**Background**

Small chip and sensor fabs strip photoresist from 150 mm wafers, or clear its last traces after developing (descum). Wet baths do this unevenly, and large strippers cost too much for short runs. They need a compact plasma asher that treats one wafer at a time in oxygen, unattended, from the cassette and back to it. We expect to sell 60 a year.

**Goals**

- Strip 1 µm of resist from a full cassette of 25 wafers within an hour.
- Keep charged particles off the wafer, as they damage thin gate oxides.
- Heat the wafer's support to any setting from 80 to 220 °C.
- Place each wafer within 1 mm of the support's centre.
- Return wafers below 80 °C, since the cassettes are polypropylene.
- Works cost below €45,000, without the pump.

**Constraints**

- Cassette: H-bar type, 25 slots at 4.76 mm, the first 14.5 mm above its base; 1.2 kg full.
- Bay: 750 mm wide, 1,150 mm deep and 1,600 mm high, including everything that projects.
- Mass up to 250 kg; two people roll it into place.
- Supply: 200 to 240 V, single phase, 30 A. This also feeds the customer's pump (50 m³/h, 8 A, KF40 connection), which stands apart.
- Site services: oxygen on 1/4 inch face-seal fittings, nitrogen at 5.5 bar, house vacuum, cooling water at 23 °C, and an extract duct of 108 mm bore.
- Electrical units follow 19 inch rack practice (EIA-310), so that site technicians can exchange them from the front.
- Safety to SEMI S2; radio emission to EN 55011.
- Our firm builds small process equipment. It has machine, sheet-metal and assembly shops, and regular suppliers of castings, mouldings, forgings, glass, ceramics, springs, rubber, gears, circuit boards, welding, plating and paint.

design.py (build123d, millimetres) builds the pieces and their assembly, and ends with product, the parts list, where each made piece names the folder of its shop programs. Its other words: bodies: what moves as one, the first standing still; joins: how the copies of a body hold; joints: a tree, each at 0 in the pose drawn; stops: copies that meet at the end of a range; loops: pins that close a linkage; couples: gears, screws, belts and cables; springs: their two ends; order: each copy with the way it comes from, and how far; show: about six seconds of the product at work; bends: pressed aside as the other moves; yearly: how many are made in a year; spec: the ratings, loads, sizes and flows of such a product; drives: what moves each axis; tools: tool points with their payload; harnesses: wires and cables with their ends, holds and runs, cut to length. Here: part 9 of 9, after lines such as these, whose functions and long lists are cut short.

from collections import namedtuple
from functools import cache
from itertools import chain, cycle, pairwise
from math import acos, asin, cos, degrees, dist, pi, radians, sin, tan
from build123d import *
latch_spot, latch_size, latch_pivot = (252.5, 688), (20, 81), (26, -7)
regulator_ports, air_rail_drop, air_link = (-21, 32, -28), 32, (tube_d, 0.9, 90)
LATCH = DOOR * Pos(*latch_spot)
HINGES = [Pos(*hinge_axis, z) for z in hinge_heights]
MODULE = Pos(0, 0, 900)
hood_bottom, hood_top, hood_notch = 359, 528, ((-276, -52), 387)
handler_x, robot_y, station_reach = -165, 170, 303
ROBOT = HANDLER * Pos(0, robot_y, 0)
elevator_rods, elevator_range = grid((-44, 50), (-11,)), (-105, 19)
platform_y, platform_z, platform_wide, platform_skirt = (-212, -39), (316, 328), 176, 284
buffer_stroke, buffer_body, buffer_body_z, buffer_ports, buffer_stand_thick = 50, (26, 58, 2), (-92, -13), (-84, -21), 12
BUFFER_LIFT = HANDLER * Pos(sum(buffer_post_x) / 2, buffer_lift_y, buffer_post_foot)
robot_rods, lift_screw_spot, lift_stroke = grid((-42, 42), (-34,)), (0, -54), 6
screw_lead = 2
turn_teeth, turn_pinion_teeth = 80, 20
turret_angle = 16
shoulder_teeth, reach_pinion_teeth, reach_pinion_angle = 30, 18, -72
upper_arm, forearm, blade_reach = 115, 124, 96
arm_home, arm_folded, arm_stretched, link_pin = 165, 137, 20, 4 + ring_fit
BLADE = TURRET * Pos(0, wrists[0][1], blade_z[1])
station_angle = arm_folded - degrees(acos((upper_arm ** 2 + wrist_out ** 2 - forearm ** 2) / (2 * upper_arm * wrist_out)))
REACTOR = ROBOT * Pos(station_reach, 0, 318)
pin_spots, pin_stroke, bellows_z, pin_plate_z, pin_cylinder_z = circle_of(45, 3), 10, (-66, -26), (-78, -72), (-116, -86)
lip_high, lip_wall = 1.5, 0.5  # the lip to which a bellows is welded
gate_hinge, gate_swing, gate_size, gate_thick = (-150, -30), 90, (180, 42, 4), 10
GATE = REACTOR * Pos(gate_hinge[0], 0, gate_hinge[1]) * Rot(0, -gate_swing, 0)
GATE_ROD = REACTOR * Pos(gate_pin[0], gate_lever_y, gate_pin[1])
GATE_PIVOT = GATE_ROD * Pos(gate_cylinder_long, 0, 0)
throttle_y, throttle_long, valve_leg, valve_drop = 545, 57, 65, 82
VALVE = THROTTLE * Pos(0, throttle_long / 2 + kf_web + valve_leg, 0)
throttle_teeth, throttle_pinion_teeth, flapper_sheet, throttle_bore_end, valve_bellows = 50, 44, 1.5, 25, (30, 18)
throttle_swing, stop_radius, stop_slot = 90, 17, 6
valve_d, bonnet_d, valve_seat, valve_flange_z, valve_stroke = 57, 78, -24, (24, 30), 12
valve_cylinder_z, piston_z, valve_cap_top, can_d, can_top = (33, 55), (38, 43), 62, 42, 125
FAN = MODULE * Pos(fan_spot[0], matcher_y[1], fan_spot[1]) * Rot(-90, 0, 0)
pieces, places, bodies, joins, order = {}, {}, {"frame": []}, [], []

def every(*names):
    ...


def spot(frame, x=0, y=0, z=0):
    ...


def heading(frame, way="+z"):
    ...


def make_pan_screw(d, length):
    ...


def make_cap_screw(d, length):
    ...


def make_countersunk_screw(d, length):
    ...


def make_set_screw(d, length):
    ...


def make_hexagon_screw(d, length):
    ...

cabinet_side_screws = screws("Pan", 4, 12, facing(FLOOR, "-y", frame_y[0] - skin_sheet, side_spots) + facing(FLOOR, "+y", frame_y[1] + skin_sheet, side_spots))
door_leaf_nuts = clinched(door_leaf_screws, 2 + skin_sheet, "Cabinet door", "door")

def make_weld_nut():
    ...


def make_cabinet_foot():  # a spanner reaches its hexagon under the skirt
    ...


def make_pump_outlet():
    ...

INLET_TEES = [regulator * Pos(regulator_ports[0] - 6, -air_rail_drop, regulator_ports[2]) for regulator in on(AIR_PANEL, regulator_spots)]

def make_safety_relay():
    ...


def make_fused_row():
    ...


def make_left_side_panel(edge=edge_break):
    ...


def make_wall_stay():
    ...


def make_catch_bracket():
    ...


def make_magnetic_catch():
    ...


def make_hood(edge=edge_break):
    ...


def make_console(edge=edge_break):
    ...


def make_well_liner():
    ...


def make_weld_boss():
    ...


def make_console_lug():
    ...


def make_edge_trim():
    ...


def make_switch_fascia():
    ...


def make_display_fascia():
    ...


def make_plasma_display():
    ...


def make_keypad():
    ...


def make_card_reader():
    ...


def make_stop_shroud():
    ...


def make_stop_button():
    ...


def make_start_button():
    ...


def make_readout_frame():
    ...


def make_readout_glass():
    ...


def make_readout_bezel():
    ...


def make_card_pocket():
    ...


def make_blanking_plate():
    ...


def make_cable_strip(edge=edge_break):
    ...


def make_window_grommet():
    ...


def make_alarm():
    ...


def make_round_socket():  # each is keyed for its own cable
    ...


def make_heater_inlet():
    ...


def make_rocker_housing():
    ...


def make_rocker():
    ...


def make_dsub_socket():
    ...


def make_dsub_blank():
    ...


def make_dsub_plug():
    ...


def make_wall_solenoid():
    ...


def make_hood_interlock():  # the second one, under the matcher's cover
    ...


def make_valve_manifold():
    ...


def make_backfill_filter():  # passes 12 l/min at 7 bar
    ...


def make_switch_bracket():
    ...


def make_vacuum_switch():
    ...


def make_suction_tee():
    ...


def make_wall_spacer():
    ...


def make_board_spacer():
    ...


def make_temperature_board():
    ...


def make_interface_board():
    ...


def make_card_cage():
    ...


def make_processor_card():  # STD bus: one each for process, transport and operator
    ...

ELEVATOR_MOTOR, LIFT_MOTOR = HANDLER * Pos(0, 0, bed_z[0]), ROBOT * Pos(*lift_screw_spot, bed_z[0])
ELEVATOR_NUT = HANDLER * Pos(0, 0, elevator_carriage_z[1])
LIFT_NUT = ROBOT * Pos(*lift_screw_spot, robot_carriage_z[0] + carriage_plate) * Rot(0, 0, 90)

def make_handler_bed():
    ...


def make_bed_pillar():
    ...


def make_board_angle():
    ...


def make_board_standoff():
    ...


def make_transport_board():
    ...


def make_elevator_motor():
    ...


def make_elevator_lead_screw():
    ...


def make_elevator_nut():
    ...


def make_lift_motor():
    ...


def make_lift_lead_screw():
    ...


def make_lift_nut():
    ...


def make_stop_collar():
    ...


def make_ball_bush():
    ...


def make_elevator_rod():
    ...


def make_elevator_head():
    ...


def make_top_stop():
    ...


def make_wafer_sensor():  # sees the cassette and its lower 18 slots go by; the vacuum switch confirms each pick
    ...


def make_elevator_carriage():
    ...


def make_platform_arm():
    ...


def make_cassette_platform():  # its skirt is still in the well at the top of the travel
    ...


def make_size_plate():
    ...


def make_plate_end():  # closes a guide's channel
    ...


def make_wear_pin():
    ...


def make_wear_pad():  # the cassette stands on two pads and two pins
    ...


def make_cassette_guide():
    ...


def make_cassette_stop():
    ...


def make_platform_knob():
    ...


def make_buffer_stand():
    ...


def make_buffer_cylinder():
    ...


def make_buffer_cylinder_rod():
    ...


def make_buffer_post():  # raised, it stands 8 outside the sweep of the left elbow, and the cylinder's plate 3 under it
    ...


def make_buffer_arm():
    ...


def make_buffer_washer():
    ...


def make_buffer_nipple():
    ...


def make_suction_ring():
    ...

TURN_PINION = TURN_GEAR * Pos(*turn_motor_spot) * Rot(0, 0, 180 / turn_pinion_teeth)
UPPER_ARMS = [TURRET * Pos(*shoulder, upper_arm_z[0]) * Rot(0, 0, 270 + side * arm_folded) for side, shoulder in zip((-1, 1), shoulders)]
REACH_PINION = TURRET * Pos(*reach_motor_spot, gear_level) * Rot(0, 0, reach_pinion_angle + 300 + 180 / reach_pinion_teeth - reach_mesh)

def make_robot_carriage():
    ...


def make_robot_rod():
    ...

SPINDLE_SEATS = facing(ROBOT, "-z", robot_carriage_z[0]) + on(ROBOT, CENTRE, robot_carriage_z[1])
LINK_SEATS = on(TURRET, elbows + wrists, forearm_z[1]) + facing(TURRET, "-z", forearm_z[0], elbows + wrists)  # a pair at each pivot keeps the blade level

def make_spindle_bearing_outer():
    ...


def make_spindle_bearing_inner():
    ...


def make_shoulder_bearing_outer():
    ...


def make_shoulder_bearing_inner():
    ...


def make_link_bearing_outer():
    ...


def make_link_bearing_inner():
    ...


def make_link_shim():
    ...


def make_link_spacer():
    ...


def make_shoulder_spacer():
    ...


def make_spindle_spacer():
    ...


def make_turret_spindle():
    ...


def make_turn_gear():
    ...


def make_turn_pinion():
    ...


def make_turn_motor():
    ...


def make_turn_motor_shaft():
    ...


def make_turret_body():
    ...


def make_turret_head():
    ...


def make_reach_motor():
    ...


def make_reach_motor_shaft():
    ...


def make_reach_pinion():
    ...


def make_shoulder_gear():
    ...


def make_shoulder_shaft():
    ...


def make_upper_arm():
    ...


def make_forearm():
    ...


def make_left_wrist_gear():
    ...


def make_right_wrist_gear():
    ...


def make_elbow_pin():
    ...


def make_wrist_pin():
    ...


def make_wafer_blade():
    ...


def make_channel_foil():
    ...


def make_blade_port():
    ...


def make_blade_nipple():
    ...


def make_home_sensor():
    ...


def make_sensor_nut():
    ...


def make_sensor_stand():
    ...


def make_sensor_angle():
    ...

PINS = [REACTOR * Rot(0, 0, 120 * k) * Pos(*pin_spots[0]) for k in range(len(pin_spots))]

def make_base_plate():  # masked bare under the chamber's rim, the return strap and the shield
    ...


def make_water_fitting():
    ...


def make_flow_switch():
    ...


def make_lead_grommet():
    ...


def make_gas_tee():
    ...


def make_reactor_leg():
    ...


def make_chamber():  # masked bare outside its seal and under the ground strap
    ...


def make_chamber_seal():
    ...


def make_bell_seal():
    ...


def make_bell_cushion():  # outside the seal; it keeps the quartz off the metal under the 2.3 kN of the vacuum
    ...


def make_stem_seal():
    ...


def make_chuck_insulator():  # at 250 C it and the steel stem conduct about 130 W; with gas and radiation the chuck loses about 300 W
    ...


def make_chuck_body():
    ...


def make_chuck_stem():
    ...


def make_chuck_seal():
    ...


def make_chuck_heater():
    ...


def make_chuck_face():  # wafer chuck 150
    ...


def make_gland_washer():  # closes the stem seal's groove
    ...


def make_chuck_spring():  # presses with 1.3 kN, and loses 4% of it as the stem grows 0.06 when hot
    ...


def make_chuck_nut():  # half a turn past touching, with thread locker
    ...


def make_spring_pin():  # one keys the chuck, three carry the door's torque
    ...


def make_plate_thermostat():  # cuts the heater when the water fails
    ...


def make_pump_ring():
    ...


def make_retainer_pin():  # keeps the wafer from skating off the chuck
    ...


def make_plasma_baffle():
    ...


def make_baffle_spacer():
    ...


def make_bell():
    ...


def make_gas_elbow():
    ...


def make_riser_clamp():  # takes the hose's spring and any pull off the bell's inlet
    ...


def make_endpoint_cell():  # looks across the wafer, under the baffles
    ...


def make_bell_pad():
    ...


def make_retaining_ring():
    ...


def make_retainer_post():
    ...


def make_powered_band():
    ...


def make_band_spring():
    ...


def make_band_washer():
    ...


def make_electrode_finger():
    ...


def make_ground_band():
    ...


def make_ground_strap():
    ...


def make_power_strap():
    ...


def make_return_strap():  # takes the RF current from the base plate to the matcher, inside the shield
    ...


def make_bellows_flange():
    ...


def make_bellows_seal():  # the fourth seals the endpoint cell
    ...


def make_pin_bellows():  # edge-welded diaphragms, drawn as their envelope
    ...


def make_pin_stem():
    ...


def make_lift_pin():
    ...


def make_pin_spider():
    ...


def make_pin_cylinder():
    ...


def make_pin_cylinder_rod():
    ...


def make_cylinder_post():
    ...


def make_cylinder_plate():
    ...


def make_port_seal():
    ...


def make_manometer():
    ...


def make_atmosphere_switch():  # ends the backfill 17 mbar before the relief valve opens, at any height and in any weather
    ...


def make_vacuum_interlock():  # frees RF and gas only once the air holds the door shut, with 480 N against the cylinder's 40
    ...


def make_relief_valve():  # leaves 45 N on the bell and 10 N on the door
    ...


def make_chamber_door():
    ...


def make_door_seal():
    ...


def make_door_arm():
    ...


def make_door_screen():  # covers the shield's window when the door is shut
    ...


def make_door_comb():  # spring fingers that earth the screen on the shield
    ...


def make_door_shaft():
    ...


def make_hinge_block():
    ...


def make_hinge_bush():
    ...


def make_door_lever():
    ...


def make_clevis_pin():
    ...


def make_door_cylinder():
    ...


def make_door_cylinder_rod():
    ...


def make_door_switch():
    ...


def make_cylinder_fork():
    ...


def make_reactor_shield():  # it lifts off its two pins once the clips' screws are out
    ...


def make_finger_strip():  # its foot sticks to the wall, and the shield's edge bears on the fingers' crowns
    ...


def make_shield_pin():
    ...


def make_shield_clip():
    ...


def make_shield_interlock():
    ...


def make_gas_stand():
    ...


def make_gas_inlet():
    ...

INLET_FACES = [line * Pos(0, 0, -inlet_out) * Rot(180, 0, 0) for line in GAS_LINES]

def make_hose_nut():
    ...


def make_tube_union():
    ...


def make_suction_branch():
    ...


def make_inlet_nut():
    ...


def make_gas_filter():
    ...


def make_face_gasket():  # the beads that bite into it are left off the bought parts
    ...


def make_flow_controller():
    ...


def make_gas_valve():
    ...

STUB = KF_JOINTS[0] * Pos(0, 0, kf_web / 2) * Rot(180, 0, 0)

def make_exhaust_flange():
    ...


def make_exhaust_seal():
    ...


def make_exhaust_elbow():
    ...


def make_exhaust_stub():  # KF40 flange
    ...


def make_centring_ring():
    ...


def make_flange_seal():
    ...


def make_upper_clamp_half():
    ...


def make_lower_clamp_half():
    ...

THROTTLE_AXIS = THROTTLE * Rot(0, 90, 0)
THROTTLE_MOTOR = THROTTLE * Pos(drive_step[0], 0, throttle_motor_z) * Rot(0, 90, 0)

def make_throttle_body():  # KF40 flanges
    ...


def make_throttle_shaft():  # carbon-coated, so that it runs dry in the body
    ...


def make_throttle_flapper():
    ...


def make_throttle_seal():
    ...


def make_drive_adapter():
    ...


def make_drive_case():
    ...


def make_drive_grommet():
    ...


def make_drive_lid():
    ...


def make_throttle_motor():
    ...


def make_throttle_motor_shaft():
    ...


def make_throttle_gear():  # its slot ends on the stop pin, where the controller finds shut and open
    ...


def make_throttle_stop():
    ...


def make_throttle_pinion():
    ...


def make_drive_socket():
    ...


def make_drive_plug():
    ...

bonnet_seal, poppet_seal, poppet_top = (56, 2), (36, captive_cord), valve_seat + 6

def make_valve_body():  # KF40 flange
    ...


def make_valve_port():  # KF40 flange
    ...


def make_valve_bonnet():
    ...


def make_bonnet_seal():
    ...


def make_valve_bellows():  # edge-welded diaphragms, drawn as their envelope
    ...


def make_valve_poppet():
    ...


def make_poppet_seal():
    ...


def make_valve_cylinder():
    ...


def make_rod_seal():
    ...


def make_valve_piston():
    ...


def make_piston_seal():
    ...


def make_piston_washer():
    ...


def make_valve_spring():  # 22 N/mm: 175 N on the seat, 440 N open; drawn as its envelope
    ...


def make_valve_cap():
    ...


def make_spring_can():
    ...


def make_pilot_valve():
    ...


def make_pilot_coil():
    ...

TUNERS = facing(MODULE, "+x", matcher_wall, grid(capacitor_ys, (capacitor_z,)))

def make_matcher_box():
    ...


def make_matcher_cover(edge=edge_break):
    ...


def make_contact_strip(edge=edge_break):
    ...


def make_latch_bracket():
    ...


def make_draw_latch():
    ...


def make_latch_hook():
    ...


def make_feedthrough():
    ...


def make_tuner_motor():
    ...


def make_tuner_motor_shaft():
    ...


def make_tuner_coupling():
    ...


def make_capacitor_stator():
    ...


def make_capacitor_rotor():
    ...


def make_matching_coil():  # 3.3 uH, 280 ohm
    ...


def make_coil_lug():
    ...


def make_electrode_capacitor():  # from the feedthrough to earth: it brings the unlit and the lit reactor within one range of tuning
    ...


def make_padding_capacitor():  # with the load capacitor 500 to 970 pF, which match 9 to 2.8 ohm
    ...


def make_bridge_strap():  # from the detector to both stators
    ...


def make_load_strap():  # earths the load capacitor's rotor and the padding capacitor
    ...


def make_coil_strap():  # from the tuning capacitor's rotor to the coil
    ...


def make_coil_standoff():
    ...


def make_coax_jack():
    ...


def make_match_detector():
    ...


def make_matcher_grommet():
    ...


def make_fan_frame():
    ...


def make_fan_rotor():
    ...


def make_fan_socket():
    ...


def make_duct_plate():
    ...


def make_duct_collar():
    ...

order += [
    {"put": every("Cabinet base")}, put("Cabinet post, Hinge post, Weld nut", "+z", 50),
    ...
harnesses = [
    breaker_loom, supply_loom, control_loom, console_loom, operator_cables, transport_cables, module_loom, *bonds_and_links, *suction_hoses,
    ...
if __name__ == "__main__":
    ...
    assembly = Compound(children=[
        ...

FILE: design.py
        places["Left side panel"][0] * make_left_side_panel(),  # Left side panel-1
        *[place * make_wall_stay() for place in places["Wall stay"]],  # Wall stay
        *[place * make_catch_bracket() for place in places["Catch bracket"]],  # Catch bracket
        *[place * make_magnetic_catch() for place in places["Magnetic catch"]],  # Magnetic catch
        places["Hood"][0] * make_hood(),  # Hood-1
        places["Console"][0] * make_console(),  # Console-1
        *[place * make_weld_boss() for place in places["Weld boss"]],  # Weld boss
        *[place * make_console_lug() for place in places["Console lug"]],  # Console lug
        places["Edge trim"][0] * make_edge_trim(),  # Edge trim-1
        places["Switch fascia"][0] * make_switch_fascia(),  # Switch fascia-1
        places["Display fascia"][0] * make_display_fascia(),  # Display fascia-1
        places["Plasma display"][0] * make_plasma_display(),  # Plasma display-1
        places["Keypad"][0] * make_keypad(),  # Keypad-1
        places["Card reader"][0] * make_card_reader(),  # Card reader-1
        places["Stop shroud"][0] * make_stop_shroud(),  # Stop shroud-1
        places["Stop button"][0] * make_stop_button(),  # Stop button-1
        places["Start button"][0] * make_start_button(),  # Start button-1
        places["Readout frame"][0] * make_readout_frame(),  # Readout frame-1
        places["Readout glass"][0] * make_readout_glass(),  # Readout glass-1
        places["Readout bezel"][0] * make_readout_bezel(),  # Readout bezel-1
        places["Card pocket"][0] * make_card_pocket(),  # Card pocket-1
        places["Blanking plate"][0] * make_blanking_plate(),  # Blanking plate-1
        places["Cable strip"][0] * make_cable_strip(),  # Cable strip-1
        places["Window grommet"][0] * make_window_grommet(),  # Window grommet-1
        places["Alarm"][0] * make_alarm(),  # Alarm-1
        *[place * make_round_socket() for place in places["Round socket"]],  # Round socket
        places["Rocker housing"][0] * make_rocker_housing(),  # Rocker housing-1
        places["Rocker"][0] * make_rocker(),  # Rocker-1
        *[place * make_dsub_socket() for place in places["Dsub socket"]],  # Dsub socket
        *[place * make_dsub_blank() for place in places["Dsub blank"]],  # Dsub blank
        places["Dsub plug"][0] * make_dsub_plug(),  # Dsub plug-1
        *[place * make_wall_solenoid() for place in places["Wall solenoid"]],  # Wall solenoid
        *[place * make_hood_interlock() for place in places["Hood interlock"]],  # Hood interlock
        places["Valve manifold"][0] * make_valve_manifold(),  # Valve manifold-1
        places["Switch bracket"][0] * make_switch_bracket(),  # Switch bracket-1
        places["Vacuum switch"][0] * make_vacuum_switch(),  # Vacuum switch-1
        places["Suction tee"][0] * make_suction_tee(),  # Suction tee-1
        *[place * make_wall_spacer() for place in places["Wall spacer"]],  # Wall spacer
        *[place * make_board_spacer() for place in places["Board spacer"]],  # Board spacer
        places["Temperature board"][0] * make_temperature_board(),  # Temperature board-1
        places["Interface board"][0] * make_interface_board(),  # Interface board-1
        places["Card cage"][0] * make_card_cage(),  # Card cage-1
        *[place * make_processor_card() for place in places["Processor card"]],  # Processor card
        *[place * make_cap_screw(6, 16) for place in places["Cap screw M6x16"]],  # Cap screw M6x16
        *[place * make_cap_screw(3, 10) for place in places["Cap screw M3x10"]],  # Cap screw M3x10
        *[place * make_cap_screw(3, 12) for place in places["Cap screw M3x12"]],  # Cap screw M3x12
        places["Handler bed"][0] * make_handler_bed(),  # Handler bed-1
        *[place * make_bed_pillar() for place in places["Bed pillar"]],  # Bed pillar
        places["Board angle"][0] * make_board_angle(),  # Board angle-1
        *[place * make_board_standoff() for place in places["Board standoff"]],  # Board standoff
        places["Transport board"][0] * make_transport_board(),  # Transport board-1
        places["Elevator motor"][0] * make_elevator_motor(),  # Elevator motor-1
        places["Elevator lead screw"][0] * make_elevator_lead_screw(),  # Elevator lead screw-1
        places["Elevator nut"][0] * make_elevator_nut(),  # Elevator nut-1
        places["Lift motor"][0] * make_lift_motor(),  # Lift motor-1
        places["Lift lead screw"][0] * make_lift_lead_screw(),  # Lift lead screw-1
        places["Lift nut"][0] * make_lift_nut(),  # Lift nut-1
        *[place * make_stop_collar() for place in places["Stop collar"]],  # Stop collar
        *[place * make_ball_bush() for place in places["Ball bush"]],  # Ball bush
        *[place * make_cap_screw(4, 20) for place in places["Cap screw M4x20"]],  # Cap screw M4x20
        *[place * make_countersunk_screw(4, 20) for place in places["Countersunk screw M4x20"]],  # Countersunk screw M4x20
        places["Pan screw M5x50"][0] * make_pan_screw(5, 50),  # Pan screw M5x50-1
        *[place * make_set_screw(3, 4) for place in places["Set screw M3x4"]],  # Set screw M3x4
        *[place * make_elevator_rod() for place in places["Elevator rod"]],  # Elevator rod
        places["Elevator head"][0] * make_elevator_head(),  # Elevator head-1
        places["Top stop"][0] * make_top_stop(),  # Top stop-1
        places["Wafer sensor"][0] * make_wafer_sensor(),  # Wafer sensor-1
        places["Elevator carriage"][0] * make_elevator_carriage(),  # Elevator carriage-1
        *[place * make_platform_arm() for place in places["Platform arm"]],  # Platform arm
        places["Cassette platform"][0] * make_cassette_platform(),  # Cassette platform-1
        places["Size plate"][0] * make_size_plate(),  # Size plate-1
        *[place * make_plate_end() for place in places["Plate end"]],  # Plate end
        *[place * make_wear_pin() for place in places["Wear pin"]],  # Wear pin
        *[place * make_wear_pad() for place in places["Wear pad"]],  # Wear pad
        *[place * make_cassette_guide() for place in places["Cassette guide"]],  # Cassette guide
        places["Cassette stop"][0] * make_cassette_stop(),  # Cassette stop-1
        places["Platform knob"][0] * make_platform_knob(),  # Platform knob-1
        places["Buffer post"][0] * make_buffer_post(),  # Buffer post-1
        places["Buffer arm"][0] * make_buffer_arm(),  # Buffer arm-1
        places["Buffer washer"][0] * make_buffer_washer(),  # Buffer washer-1
        places["Buffer nipple"][0] * make_buffer_nipple(),  # Buffer nipple-1
        *[place * make_suction_ring() for place in places["Suction ring"]],  # Suction ring
        *[place * make_cap_screw(4, 25) for place in places["Cap screw M4x25"]],  # Cap screw M4x25
        places["Set screw M4x8"][0] * make_set_screw(4, 8),  # Set screw M4x8-1
        places["Robot carriage"][0] * make_robot_carriage(),  # Robot carriage-1
        *[place * make_robot_rod() for place in places["Robot rod"]],  # Robot rod
        *[place * make_spindle_bearing_outer() for place in places["Spindle bearing outer"]],  # Spindle bearing outer
        *[place * make_spindle_bearing_inner() for place in places["Spindle bearing inner"]],  # Spindle bearing inner
        *[place * make_shoulder_bearing_outer() for place in places["Shoulder bearing outer"]],  # Shoulder bearing outer
        *[place * make_shoulder_bearing_inner() for place in places["Shoulder bearing inner"]],  # Shoulder bearing inner
        *[place * make_link_bearing_outer() for place in places["Link bearing outer"]],  # Link bearing outer
        *[place * make_link_bearing_inner() for place in places["Link bearing inner"]],  # Link bearing inner
        *[place * make_link_shim() for place in places["Link shim"]],  # Link shim
        places["Turret spindle"][0] * make_turret_spindle(),  # Turret spindle-1
        places["Turn gear"][0] * make_turn_gear(),  # Turn gear-1
        places["Turn pinion"][0] * make_turn_pinion(),  # Turn pinion-1
        places["Turn motor"][0] * make_turn_motor(),  # Turn motor-1
        places["Turn motor shaft"][0] * make_turn_motor_shaft(),  # Turn motor shaft-1
        places["Turret body"][0] * make_turret_body(),  # Turret body-1
        places["Turret head"][0] * make_turret_head(),  # Turret head-1
        places["Reach motor"][0] * make_reach_motor(),  # Reach motor-1
        places["Reach motor shaft"][0] * make_reach_motor_shaft(),  # Reach motor shaft-1
        places["Reach pinion"][0] * make_reach_pinion(),  # Reach pinion-1
        *[place * make_shoulder_gear() for place in places["Shoulder gear"]],  # Shoulder gear
        *[place * make_shoulder_shaft() for place in places["Shoulder shaft"]],  # Shoulder shaft
        *[place * make_upper_arm() for place in places["Upper arm"]],  # Upper arm
        *[place * make_forearm() for place in places["Forearm"]],  # Forearm
        *[place * make_elbow_pin() for place in places["Elbow pin"]],  # Elbow pin
        *[place * make_wrist_pin() for place in places["Wrist pin"]],  # Wrist pin
        *[place * make_cap_screw(2.5, 4) for place in places["Cap screw M2.5x4"]],  # Cap screw M2.5x4
        places["Wafer blade"][0] * make_wafer_blade(),  # Wafer blade-1
        places["Channel foil"][0] * make_channel_foil(),  # Channel foil-1
        places["Blade port"][0] * make_blade_port(),  # Blade port-1
        places["Blade nipple"][0] * make_blade_nipple(),  # Blade nipple-1
        *[place * make_home_sensor() for place in places["Home sensor"]],  # Home sensor
        *[place * make_sensor_nut() for place in places["Sensor nut"]],  # Sensor nut
        places["Sensor stand"][0] * make_sensor_stand(),  # Sensor stand-1
        places["Sensor angle"][0] * make_sensor_angle(),  # Sensor angle-1
        *[place * make_cap_screw(6, 30) for place in places["Cap screw M6x30"]],  # Cap screw M6x30
        *[place * make_cap_screw(6, 65) for place in places["Cap screw M6x65"]],  # Cap screw M6x65
        *[place * make_cap_screw(4, 16) for place in places["Cap screw M4x16"]],  # Cap screw M4x16
        *[place * make_cap_screw(4, 30) for place in places["Cap screw M4x30"]],  # Cap screw M4x30
        *[place * make_set_screw(8, 8) for place in places["Set screw M8x8"]],  # Set screw M8x8
        *[place * make_pan_screw(3, 20) for place in places["Pan screw M3x20"]],  # Pan screw M3x20
        places["Base plate"][0] * make_base_plate(),  # Base plate-1
        places["Water fitting"][0] * make_water_fitting(),  # Water fitting-1
        places["Flow switch"][0] * make_flow_switch(),  # Flow switch-1
        places["Lead grommet"][0] * make_lead_grommet(),  # Lead grommet-1
        places["Gas tee"][0] * make_gas_tee(),  # Gas tee-1
        *[place * make_reactor_leg() for place in places["Reactor leg"]],  # Reactor leg
        places["Chamber"][0] * make_chamber(),  # Chamber-1
        places["Chamber seal"][0] * make_chamber_seal(),  # Chamber seal-1
        places["Bell seal"][0] * make_bell_seal(),  # Bell seal-1
        places["Stem seal"][0] * make_stem_seal(),  # Stem seal-1
        places["Chuck insulator"][0] * make_chuck_insulator(),  # Chuck insulator-1
        places["Chuck body"][0] * make_chuck_body(),  # Chuck body-1
        places["Chuck stem"][0] * make_chuck_stem(),  # Chuck stem-1
        places["Chuck seal"][0] * make_chuck_seal(),  # Chuck seal-1
        places["Chuck heater"][0] * make_chuck_heater(),  # Chuck heater-1
        places["Chuck face"][0] * make_chuck_face(),  # Chuck face-1
        places["Chuck nut"][0] * make_chuck_nut(),  # Chuck nut-1
        places["Pump ring"][0] * make_pump_ring(),  # Pump ring-1
        *[place * make_retainer_pin() for place in places["Retainer pin"]],  # Retainer pin
        *[place * make_plasma_baffle() for place in places["Plasma baffle"]],  # Plasma baffle
        places["Baffle spacer"][0] * make_baffle_spacer(),  # Baffle spacer-1
        places["Bell"][0] * make_bell(),  # Bell-1
        places["Gas elbow"][0] * make_gas_elbow(),  # Gas elbow-1
        places["Endpoint cell"][0] * make_endpoint_cell(),  # Endpoint cell-1
        places["Bell pad"][0] * make_bell_pad(),  # Bell pad-1
        places["Retaining ring"][0] * make_retaining_ring(),  # Retaining ring-1
        *[place * make_retainer_post() for place in places["Retainer post"]],  # Retainer post
        places["Powered band"][0] * make_powered_band(),  # Powered band-1
        *[place * make_electrode_finger() for place in places["Electrode finger"]],  # Electrode finger
        places["Ground band"][0] * make_ground_band(),  # Ground band-1
        places["Ground strap"][0] * make_ground_strap(),  # Ground strap-1
        places["Power strap"][0] * make_power_strap(),  # Power strap-1
        *[place * make_bellows_flange() for place in places["Bellows flange"]],  # Bellows flange
        *[place * make_bellows_seal() for place in places["Bellows seal"]],  # Bellows seal
        *[place * make_pin_bellows() for place in places["Pin bellows"]],  # Pin bellows
        *[place * make_pin_stem() for place in places["Pin stem"]],  # Pin stem
        *[place * make_lift_pin() for place in places["Lift pin"]],  # Lift pin
        places["Pin spider"][0] * make_pin_spider(),  # Pin spider-1
        places["Pin cylinder"][0] * make_pin_cylinder(),  # Pin cylinder-1
        places["Pin cylinder rod"][0] * make_pin_cylinder_rod(),  # Pin cylinder rod-1
        *[place * make_cylinder_post() for place in places["Cylinder post"]],  # Cylinder post
        places["Cylinder plate"][0] * make_cylinder_plate(),  # Cylinder plate-1
        places["Manometer"][0] * make_manometer(),  # Manometer-1
        places["Chamber door"][0] * make_chamber_door(),  # Chamber door-1
        places["Door seal"][0] * make_door_seal(),  # Door seal-1
        *[place * make_door_arm() for place in places["Door arm"]],  # Door arm
        places["Door screen"][0] * make_door_screen(),  # Door screen-1
        places["Door comb"][0] * make_door_comb(),  # Door comb-1
        places["Door shaft"][0] * make_door_shaft(),  # Door shaft-1
        *[place * make_hinge_block() for place in places["Hinge block"]],  # Hinge block
        *[place * make_hinge_bush() for place in places["Hinge bush"]],  # Hinge bush
        places["Door lever"][0] * make_door_lever(),  # Door lever-1
        *[place * make_clevis_pin() for place in places["Clevis pin"]],  # Clevis pin
        places["Door cylinder"][0] * make_door_cylinder(),  # Door cylinder-1
        places["Door cylinder rod"][0] * make_door_cylinder_rod(),  # Door cylinder rod-1
        *[place * make_door_switch() for place in places["Door switch"]],  # Door switch
        places["Cylinder fork"][0] * make_cylinder_fork(),  # Cylinder fork-1
        places["Reactor shield"][0] * make_reactor_shield(),  # Reactor shield-1
        *[place * make_shield_pin() for place in places["Shield pin"]],  # Shield pin
        *[place * make_shield_clip() for place in places["Shield clip"]],  # Shield clip
        places["Shield interlock"][0] * make_shield_interlock(),  # Shield interlock-1
        places["Gas stand"][0] * make_gas_stand(),  # Gas stand-1
        *[place * make_gas_inlet() for place in places["Gas inlet"]],  # Gas inlet
        *[place * make_hose_nut() for place in places["Hose nut"]],  # Hose nut
        *[place * make_tube_union() for place in places["Tube union"]],  # Tube union
        places["Suction branch"][0] * make_suction_branch(),  # Suction branch-1
        *[place * make_inlet_nut() for place in places["Inlet nut"]],  # Inlet nut
        *[place * make_gas_filter() for place in places["Gas filter"]],  # Gas filter
        *[place * make_flow_controller() for place in places["Flow controller"]],  # Flow controller
        *[place * make_gas_valve() for place in places["Gas valve"]],  # Gas valve
        places["Exhaust flange"][0] * make_exhaust_flange(),  # Exhaust flange-1
        places["Exhaust seal"][0] * make_exhaust_seal(),  # Exhaust seal-1
        places["Exhaust elbow"][0] * make_exhaust_elbow(),  # Exhaust elbow-1
        places["Exhaust stub"][0] * make_exhaust_stub(),  # Exhaust stub-1
        *[place * make_centring_ring() for place in places["Centring ring"]],  # Centring ring
        *[place * make_flange_seal() for place in places["Flange seal"]],  # Flange seal
        *[place * make_upper_clamp_half() for place in places["Upper clamp half"]],  # Upper clamp half
        *[place * make_lower_clamp_half() for place in places["Lower clamp half"]],  # Lower clamp half
        places["Throttle body"][0] * make_throttle_body(),  # Throttle body-1
        places["Throttle shaft"][0] * make_throttle_shaft(),  # Throttle shaft-1
        places["Throttle flapper"][0] * make_throttle_flapper(),  # Throttle flapper-1
        places["Throttle seal"][0] * make_throttle_seal(),  # Throttle seal-1
        places["Drive adapter"][0] * make_drive_adapter(),  # Drive adapter-1
        places["Drive case"][0] * make_drive_case(),  # Drive case-1
        places["Drive grommet"][0] * make_drive_grommet(),  # Drive grommet-1
        places["Drive lid"][0] * make_drive_lid(),  # Drive lid-1
        places["Throttle motor"][0] * make_throttle_motor(),  # Throttle motor-1
        places["Throttle motor shaft"][0] * make_throttle_motor_shaft(),  # Throttle motor shaft-1
        places["Throttle gear"][0] * make_throttle_gear(),  # Throttle gear-1
        places["Throttle stop"][0] * make_throttle_stop(),  # Throttle stop-1
        places["Throttle pinion"][0] * make_throttle_pinion(),  # Throttle pinion-1
        places["Drive socket"][0] * make_drive_socket(),  # Drive socket-1
        places["Drive plug"][0] * make_drive_plug(),  # Drive plug-1
        *[place * make_countersunk_screw(3, 6) for place in places["Countersunk screw M3x6"]],  # Countersunk screw M3x6
        places["Valve body"][0] * make_valve_body(),  # Valve body-1
        places["Valve port"][0] * make_valve_port(),  # Valve port-1
        places["Valve bonnet"][0] * make_valve_bonnet(),  # Valve bonnet-1
        places["Bonnet seal"][0] * make_bonnet_seal(),  # Bonnet seal-1
        places["Valve bellows"][0] * make_valve_bellows(),  # Valve bellows-1
        places["Valve poppet"][0] * make_valve_poppet(),  # Valve poppet-1
        places["Poppet seal"][0] * make_poppet_seal(),  # Poppet seal-1
        places["Valve cylinder"][0] * make_valve_cylinder(),  # Valve cylinder-1
        places["Rod seal"][0] * make_rod_seal(),  # Rod seal-1
        places["Valve piston"][0] * make_valve_piston(),  # Valve piston-1
        places["Piston seal"][0] * make_piston_seal(),  # Piston seal-1
        places["Piston washer"][0] * make_piston_washer(),  # Piston washer-1
        places["Valve spring"][0] * make_valve_spring(),  # Valve spring-1
        places["Valve cap"][0] * make_valve_cap(),  # Valve cap-1
        places["Spring can"][0] * make_spring_can(),  # Spring can-1
        places["Pilot valve"][0] * make_pilot_valve(),  # Pilot valve-1
        places["Pilot coil"][0] * make_pilot_coil(),  # Pilot coil-1
        *[place * make_cap_screw(4, 40) for place in places["Cap screw M4x40"]],  # Cap screw M4x40
        places["Matcher box"][0] * make_matcher_box(),  # Matcher box-1
        places["Matcher cover"][0] * make_matcher_cover(),  # Matcher cover-1
        places["Contact strip"][0] * make_contact_strip(),  # Contact strip-1
        places["Latch bracket"][0] * make_latch_bracket(),  # Latch bracket-1
        places["Draw latch"][0] * make_draw_latch(),  # Draw latch-1
        places["Latch hook"][0] * make_latch_hook(),  # Latch hook-1
        places["Feedthrough"][0] * make_feedthrough(),  # Feedthrough-1
        *[place * make_tuner_motor() for place in places["Tuner motor"]],  # Tuner motor
        *[place * make_tuner_motor_shaft() for place in places["Tuner motor shaft"]],  # Tuner motor shaft
        *[place * make_tuner_coupling() for place in places["Tuner coupling"]],  # Tuner coupling
        *[place * make_capacitor_stator() for place in places["Capacitor stator"]],  # Capacitor stator
        *[place * make_capacitor_rotor() for place in places["Capacitor rotor"]],  # Capacitor rotor
        *[place * make_pan_screw(4, 16) for place in places["Pan screw M4x16"]],  # Pan screw M4x16
        *[place * make_pan_screw(5, 12) for place in places["Pan screw M5x12"]],  # Pan screw M5x12
        *[place * make_cap_screw(5, 20) for place in places["Cap screw M5x20"]],  # Cap screw M5x20
        *[place * make_hexagon_screw(4, 10) for place in places["Hexagon screw M4x10"]],  # Hexagon screw M4x10
        places["Matching coil"][0] * make_matching_coil(),  # Matching coil-1
        *[place * make_coil_lug() for place in places["Coil lug"]],  # Coil lug
        places["Coil standoff"][0] * make_coil_standoff(),  # Coil standoff-1
        places["Coax jack"][0] * make_coax_jack(),  # Coax jack-1
        places["Match detector"][0] * make_match_detector(),  # Match detector-1
        places["Matcher grommet"][0] * make_matcher_grommet(),  # Matcher grommet-1
        places["Fan frame"][0] * make_fan_frame(),  # Fan frame-1
        places["Fan rotor"][0] * make_fan_rotor(),  # Fan rotor-1
        places["Fan socket"][0] * make_fan_socket(),  # Fan socket-1
        places["Duct plate"][0] * make_duct_plate(),  # Duct plate-1
        places["Duct collar"][0] * make_duct_collar(),  # Duct collar-1
        *[place * make_weld_nut() for place in places["Weld nut"]],  # Weld nut
        *[place * make_cabinet_foot() for place in places["Cabinet foot"]],  # Cabinet foot
        places["Pump outlet"][0] * make_pump_outlet(),  # Pump outlet-1
        places["Fused row"][0] * make_fused_row(),  # Fused row-1
        places["Heater inlet"][0] * make_heater_inlet(),  # Heater inlet-1
        places["Backfill filter"][0] * make_backfill_filter(),  # Backfill filter-1

        places["Buffer stand"][0] * make_buffer_stand(),  # Buffer stand-1
        places["Buffer cylinder"][0] * make_buffer_cylinder(),  # Buffer cylinder-1
        places["Buffer cylinder rod"][0] * make_buffer_cylinder_rod(),  # Buffer cylinder rod-1
        *[place * make_link_spacer() for place in places["Link spacer"]],  # Link spacer
        *[place * make_shoulder_spacer() for place in places["Shoulder spacer"]],  # Shoulder spacer
        places["Spindle spacer"][0] * make_spindle_spacer(),  # Spindle spacer-1
        places["Bell cushion"][0] * make_bell_cushion(),  # Bell cushion-1
        places["Gland washer"][0] * make_gland_washer(),  # Gland washer-1
        places["Chuck spring"][0] * make_chuck_spring(),  # Chuck spring-1
        *[place * make_spring_pin() for place in places["Spring pin"]],  # Spring pin
        places["Plate thermostat"][0] * make_plate_thermostat(),  # Plate thermostat-1
        places["Riser clamp"][0] * make_riser_clamp(),  # Riser clamp-1
        *[place * make_hexagon_screw(4, 35) for place in places["Hexagon screw M4x35"]],  # Hexagon screw M4x35
        *[place * make_band_spring() for place in places["Band spring"]],  # Band spring
        *[place * make_band_washer() for place in places["Band washer"]],  # Band washer
        places["Return strap"][0] * make_return_strap(),  # Return strap-1
        places["Atmosphere switch"][0] * make_atmosphere_switch(),  # Atmosphere switch-1
        places["Relief valve"][0] * make_relief_valve(),  # Relief valve-1
        *[place * make_face_gasket() for place in places["Face gasket"]],  # Face gasket
        places["Padding capacitor"][0] * make_padding_capacitor(),  # Padding capacitor-1
        places["Bridge strap"][0] * make_bridge_strap(),  # Bridge strap-1
        places["Load strap"][0] * make_load_strap(),  # Load strap-1
        places["Coil strap"][0] * make_coil_strap(),  # Coil strap-1
        *[place * make_finger_strip() for place in places["Finger strip"]],  # Finger strip
        *[place * make_pan_screw(5, 8) for place in places["Pan screw M5x8"]],  # Pan screw M5x8
        *[place * make_well_liner() for place in places["Well liner"]],  # Well liner
        places["Left wrist gear"][0] * make_left_wrist_gear(),  # Left wrist gear-1
        places["Right wrist gear"][0] * make_right_wrist_gear(),  # Right wrist gear-1
        places["Vacuum interlock"][0] * make_vacuum_interlock(),  # Vacuum interlock-1
        places["Electrode capacitor"][0] * make_electrode_capacitor(),  # Electrode capacitor-1
        places["Safety relay"][0] * make_safety_relay(),  # Safety relay-1
        *[place * make_port_seal() for place in places["Port seal"]],  # Port seal
    ])


def hinge(name, on_body, moves, frame, way="+z", **more):
    return {"name": name, "type": "hinge", "on": on_body, "moves": moves, "at": spot(frame), "axis": heading(frame, way), **more}


def slide(name, on_body, moves, frame, way="+z", **more):
    return {**hinge(name, on_body, moves, frame, way, **more), "type": "slide"}


def drive(joint, case, output, rated, peak, speed):
    return {"joint": joint, "by": every(case, output), "rated": rated, "peak": peak, "speed": speed, "brake": False}


def geared(follows, driver, ratio, *between, **more):
    return {"follows": follows, "drive": driver, "ratio": ratio, "between": every(*between), **more}


def stop(joint, at, *between):
    return {"joint": joint, "at": at, "between": every(*between)}


to_cassette, to_chamber, to_home = -turret_angle, 90 - turret_angle, arm_folded - arm_home
robot_home = {"robot turn": to_cassette, "robot reach": to_home}

product = {
    "name": "Single-wafer plasma asher",
    "yearly": 60,
    "pieces": pieces,
    "bodies": bodies,
    "joins": joins,
    "joints": [
        slide("elevator", "frame", "elevator", ELEVATOR_NUT, range=elevator_range),
        hinge("elevator screw", "frame", "elevator screw", ELEVATOR_MOTOR),
        slide("robot lift", "frame", "lift", LIFT_NUT, range=[0, lift_stroke]),
        hinge("lift screw", "frame", "lift screw", LIFT_MOTOR),
        hinge("robot turn", "lift", "turret", SPINDLE_SEATS[1], range=[to_cassette, to_chamber]),
        hinge("turn motor", "lift", "turn rotor", TURN_PINION),
        hinge("robot reach", "turret", "left arm", UPPER_ARMS[0], range=[to_home, arm_folded - arm_stretched], after={"robot turn": to_cassette}),
        hinge("right shoulder", "turret", "right arm", UPPER_ARMS[1]),
        hinge("reach motor", "turret", "reach rotor", REACH_PINION),
        hinge("left elbow", "left arm", "left forearm", LINK_SEATS[0]),
        hinge("left wrist", "left forearm", "blade", LINK_SEATS[2]),
        hinge("right wrist", "blade", "right forearm", LINK_SEATS[3]),
        slide("buffer lift", "frame", "buffer", BUFFER_LIFT, range=[0, buffer_stroke], after={"robot turn": to_cassette}),
        hinge("chamber door", "frame", "gate", GATE, "+y", range=[0, gate_swing], after=robot_home),
        hinge("door cylinder", "frame", "gate cylinder", GATE_PIVOT, "+y"),
        slide("door rod", "gate cylinder", "gate rod", GATE_ROD, "-x", range=[0, 40]),
        slide("lift pins", "frame", "pins", REACTOR, range=[0, pin_stroke]),
        hinge("throttle", "frame", "flapper", THROTTLE_AXIS, range=[0, throttle_swing]),
        hinge("throttle motor", "frame", "throttle rotor", THROTTLE_MOTOR),
        slide("isolation valve", "frame", "poppet", VALVE, range=[0, valve_stroke]),
        hinge("tune", "frame", "tune rotor", TUNERS[0], range=[-90, 90]),
        hinge("load", "frame", "load rotor", TUNERS[1], range=[-90, 90]),
        hinge("fan", "frame", "fan", FAN),
        slide("hood", "frame", "hood", MODULE * Pos(0, 0, hood_top), range=[0, 300], loose=True),  # lifted off its four magnets by hand
        hinge("cabinet door", "frame", "door", HINGES[0], "-z", range=[0, 170], after={"door latch": 25}, holds_by="hand"),
        hinge("door latch", "door", "latch", LATCH * Pos(0, *latch_pivot), "-x", range=[0, 25], holds_by=every("Latch housing", "Latch lever")),
    ],
    "loops": [
        {"between": ["right forearm", "right arm"], "at": spot(LINK_SEATS[1]), "axis": [0, 0, 1]},
        {"between": ["gate rod", "gate"], "at": spot(GATE_ROD), "axis": [0, 1, 0]},
    ],
    "couples": [
        geared("elevator screw", "elevator", -360 / screw_lead, "Elevator lead screw", "Elevator nut", unit=True),
        geared("lift screw", "robot lift", -360 / screw_lead, "Lift lead screw", "Lift nut", unit=True),
        geared("turn motor", "robot turn", -turn_teeth / turn_pinion_teeth, "Turn pinion", "Turn gear"),
        geared("right shoulder", "robot reach", -1, "Shoulder gear-2", "Shoulder gear-1"),
        geared("reach motor", "robot reach", -shoulder_teeth / reach_pinion_teeth, "Reach pinion", "Shoulder gear-1"),
        geared("right wrist", "left wrist", 1, "Right wrist gear", "Left wrist gear"),
        geared("throttle motor", "throttle", -throttle_teeth / throttle_pinion_teeth, "Throttle pinion", "Throttle gear"),
    ],
    "stops": [
        stop("elevator", elevator_range[0], "Elevator carriage", "Stop collar-1"),
        stop("elevator", elevator_range[1], "Elevator carriage", "Top stop"),
        stop("robot lift", 0, "Robot carriage", "Stop collar-2"),
        stop("robot lift", lift_stroke, "Robot carriage", "Stop collar-3"),
        stop("chamber door", gate_swing, "Chamber door", "Chamber"),
        *[stop("throttle", angle, "Throttle gear", "Throttle stop") for angle in (0, throttle_swing)],
        stop("isolation valve", 0, "Valve poppet", "Valve body"),
        stop("isolation valve", valve_stroke, "Valve piston", "Valve cap"),
    ],
    "bends": [[fingers, "Reactor shield-1"] for fingers in every("Door comb", "Finger strip")],
    "springs": [
        {"copy": "Valve spring-1", "from": ["poppet", spot(VALVE, z=piston_z[1])], "to": ["frame", spot(VALVE, z=can_top - 3)]},
        # The bellows only seal, and press nothing
        {"copy": "Valve bellows-1", "from": ["poppet", spot(VALVE, z=poppet_top)], "to": ["frame", spot(VALVE, z=valve_flange_z[1] - lip_high)]},
        *[{"copy": copy, "from": ["pins", spot(pin, z=bellows_z[0])], "to": ["frame", spot(pin, z=bellows_z[1] - lip_high)]} for copy, pin in zip(every("Pin bellows"), PINS)],
    ],
    # Steppers are rated at half their holding torque, lead screws at 30% efficiency, cylinders at 4 bar
    "drives": [
        drive("elevator", "Elevator motor", "Elevator lead screw", 180, 360, 25),
        drive("robot lift", "Lift motor", "Lift lead screw", 120, 240, 10),
        drive("robot turn", "Turn motor", "Turn motor shaft", 0.5, 1, 90),
        drive("robot reach", "Reach motor", "Reach motor shaft", 0.28, 0.55, 120),
        drive("buffer lift", "Buffer cylinder", "Buffer cylinder rod", 34, 45, 80),
        drive("chamber door", "Door cylinder", "Door cylinder rod", 1.8, 2.5, 90),
        drive("lift pins", "Pin cylinder", "Pin cylinder rod", 90, 125, 20),
        drive("throttle", "Throttle motor", "Throttle motor shaft", 0.33, 0.65, 45),
        drive("isolation valve", "Valve cylinder", "Valve piston", 700, 950, 30),
        drive("tune", "Tuner motor-1", "Tuner motor shaft-1", 0.3, 0.5, 30),
        drive("load", "Tuner motor-2", "Tuner motor shaft-2", 0.3, 0.5, 30),
        drive("fan", "Fan frame", "Fan rotor", 0.006, 0.012, 14400),
    ],
    "tools": [
        {"on": "Wafer blade-1", "at": spot(BLADE, y=-blade_reach), "payload_kg": 0.03},
        {"on": "Cassette platform-1", "at": spot(ROBOT, 0, -station_reach, platform_z[1]), "payload_kg": 1.2},
    ],
    "order": order,
    "harnesses": harnesses,
    "show": [
        {"move": {"hood": 300, "elevator": -45, "robot turn": to_cassette}, "seconds": 0.8},
        {"move": {"robot reach": station_angle, "robot turn": to_cassette}, "seconds": 0.6},
        {"move": {"robot lift": 3.2}, "seconds": 0.2},
        {"move": {"robot reach": 0, "robot turn": to_cassette}, "seconds": 0.5},
        {"move": {"buffer lift": buffer_stroke, "robot turn": to_cassette}, "seconds": 0.4},
        {"move": {"buffer lift": 0, "robot turn": to_cassette}, "seconds": 0.4},
        {"move": {"robot turn": to_chamber}, "seconds": 0.5},
        {"move": {"robot reach": station_angle, "robot turn": to_chamber, "lift pins": pin_stroke}, "seconds": 0.6},
        {"move": {"robot lift": 0}, "seconds": 0.2},
        {"move": {"robot reach": 0, "robot turn": to_chamber}, "seconds": 0.5},
        {"move": {**robot_home, "lift pins": 0}, "seconds": 0.5},
        {"move": {**robot_home, "chamber door": gate_swing, "elevator": -100}, "seconds": 0.5},
        {"move": {"isolation valve": valve_stroke, "throttle": throttle_swing, "tune": 40, "load": -30, "fan": 720}, "seconds": 0.6},
    ],
    "spec": {
        "grams": 185000,
        "volts": 230, "watts": 3500, "wafer": 150, "range_c": [70, 250], "mbar": 0.1, "meets": ["O2 plasma"],
        "hot": {"Chuck heater-1": 250},
        "flows": [
            {"of": "water", "bar": 4, "in": spot(places["Water fitting"][0], z=14), "out": spot(places["Flow switch"][0], z=54), "bore": 4},
            {"of": "oxygen", "bar": 1, "in": spot(places["Gas elbow"][0], 0, -18, 3.5), "out": spot(VALVE, z=4 - valve_drop), "bore": 1.5,
             "open": {"chamber door": gate_swing, "throttle": throttle_swing, "isolation valve": valve_stroke}, "shut": {"chamber door": gate_swing, "throttle": throttle_swing, "isolation valve": 0}},
            *[{"of": "oxygen", "bar": 2, "in": spot(inlet, z=-3), "out": spot(valve, y=-47), "bore": 4} for inlet, valve in zip(INLET_FACES, places["Gas valve"])],
            {"of": "nitrogen", "bar": 5.5, "in": spot(INLET_TEES[-1], 12), "out": spot(places["Regulator body"][0], regulator_ports[1] - 2, 0, regulator_ports[2]), "bore": 3},
        ],
        "vacuum": every("Base plate", "Chamber", "Bell", "Chamber door", "Exhaust elbow", "Throttle body", "Valve body"),
        "mates": [
            ["Valve body-1", "KF40 flange", spot(VALVE, z=-valve_drop), [0, 0, -1]],
            ["Exhaust stub-1", "KF40 flange", spot(STUB), [0, 1, 0]],
            ["Chuck face-1", "wafer chuck 150"],
            *[[copy, "face seal 1/4 male", spot(face), [0, 1, 0]] for copy, face in zip(every("Gas inlet"), INLET_FACES)],
        ],
    },
}
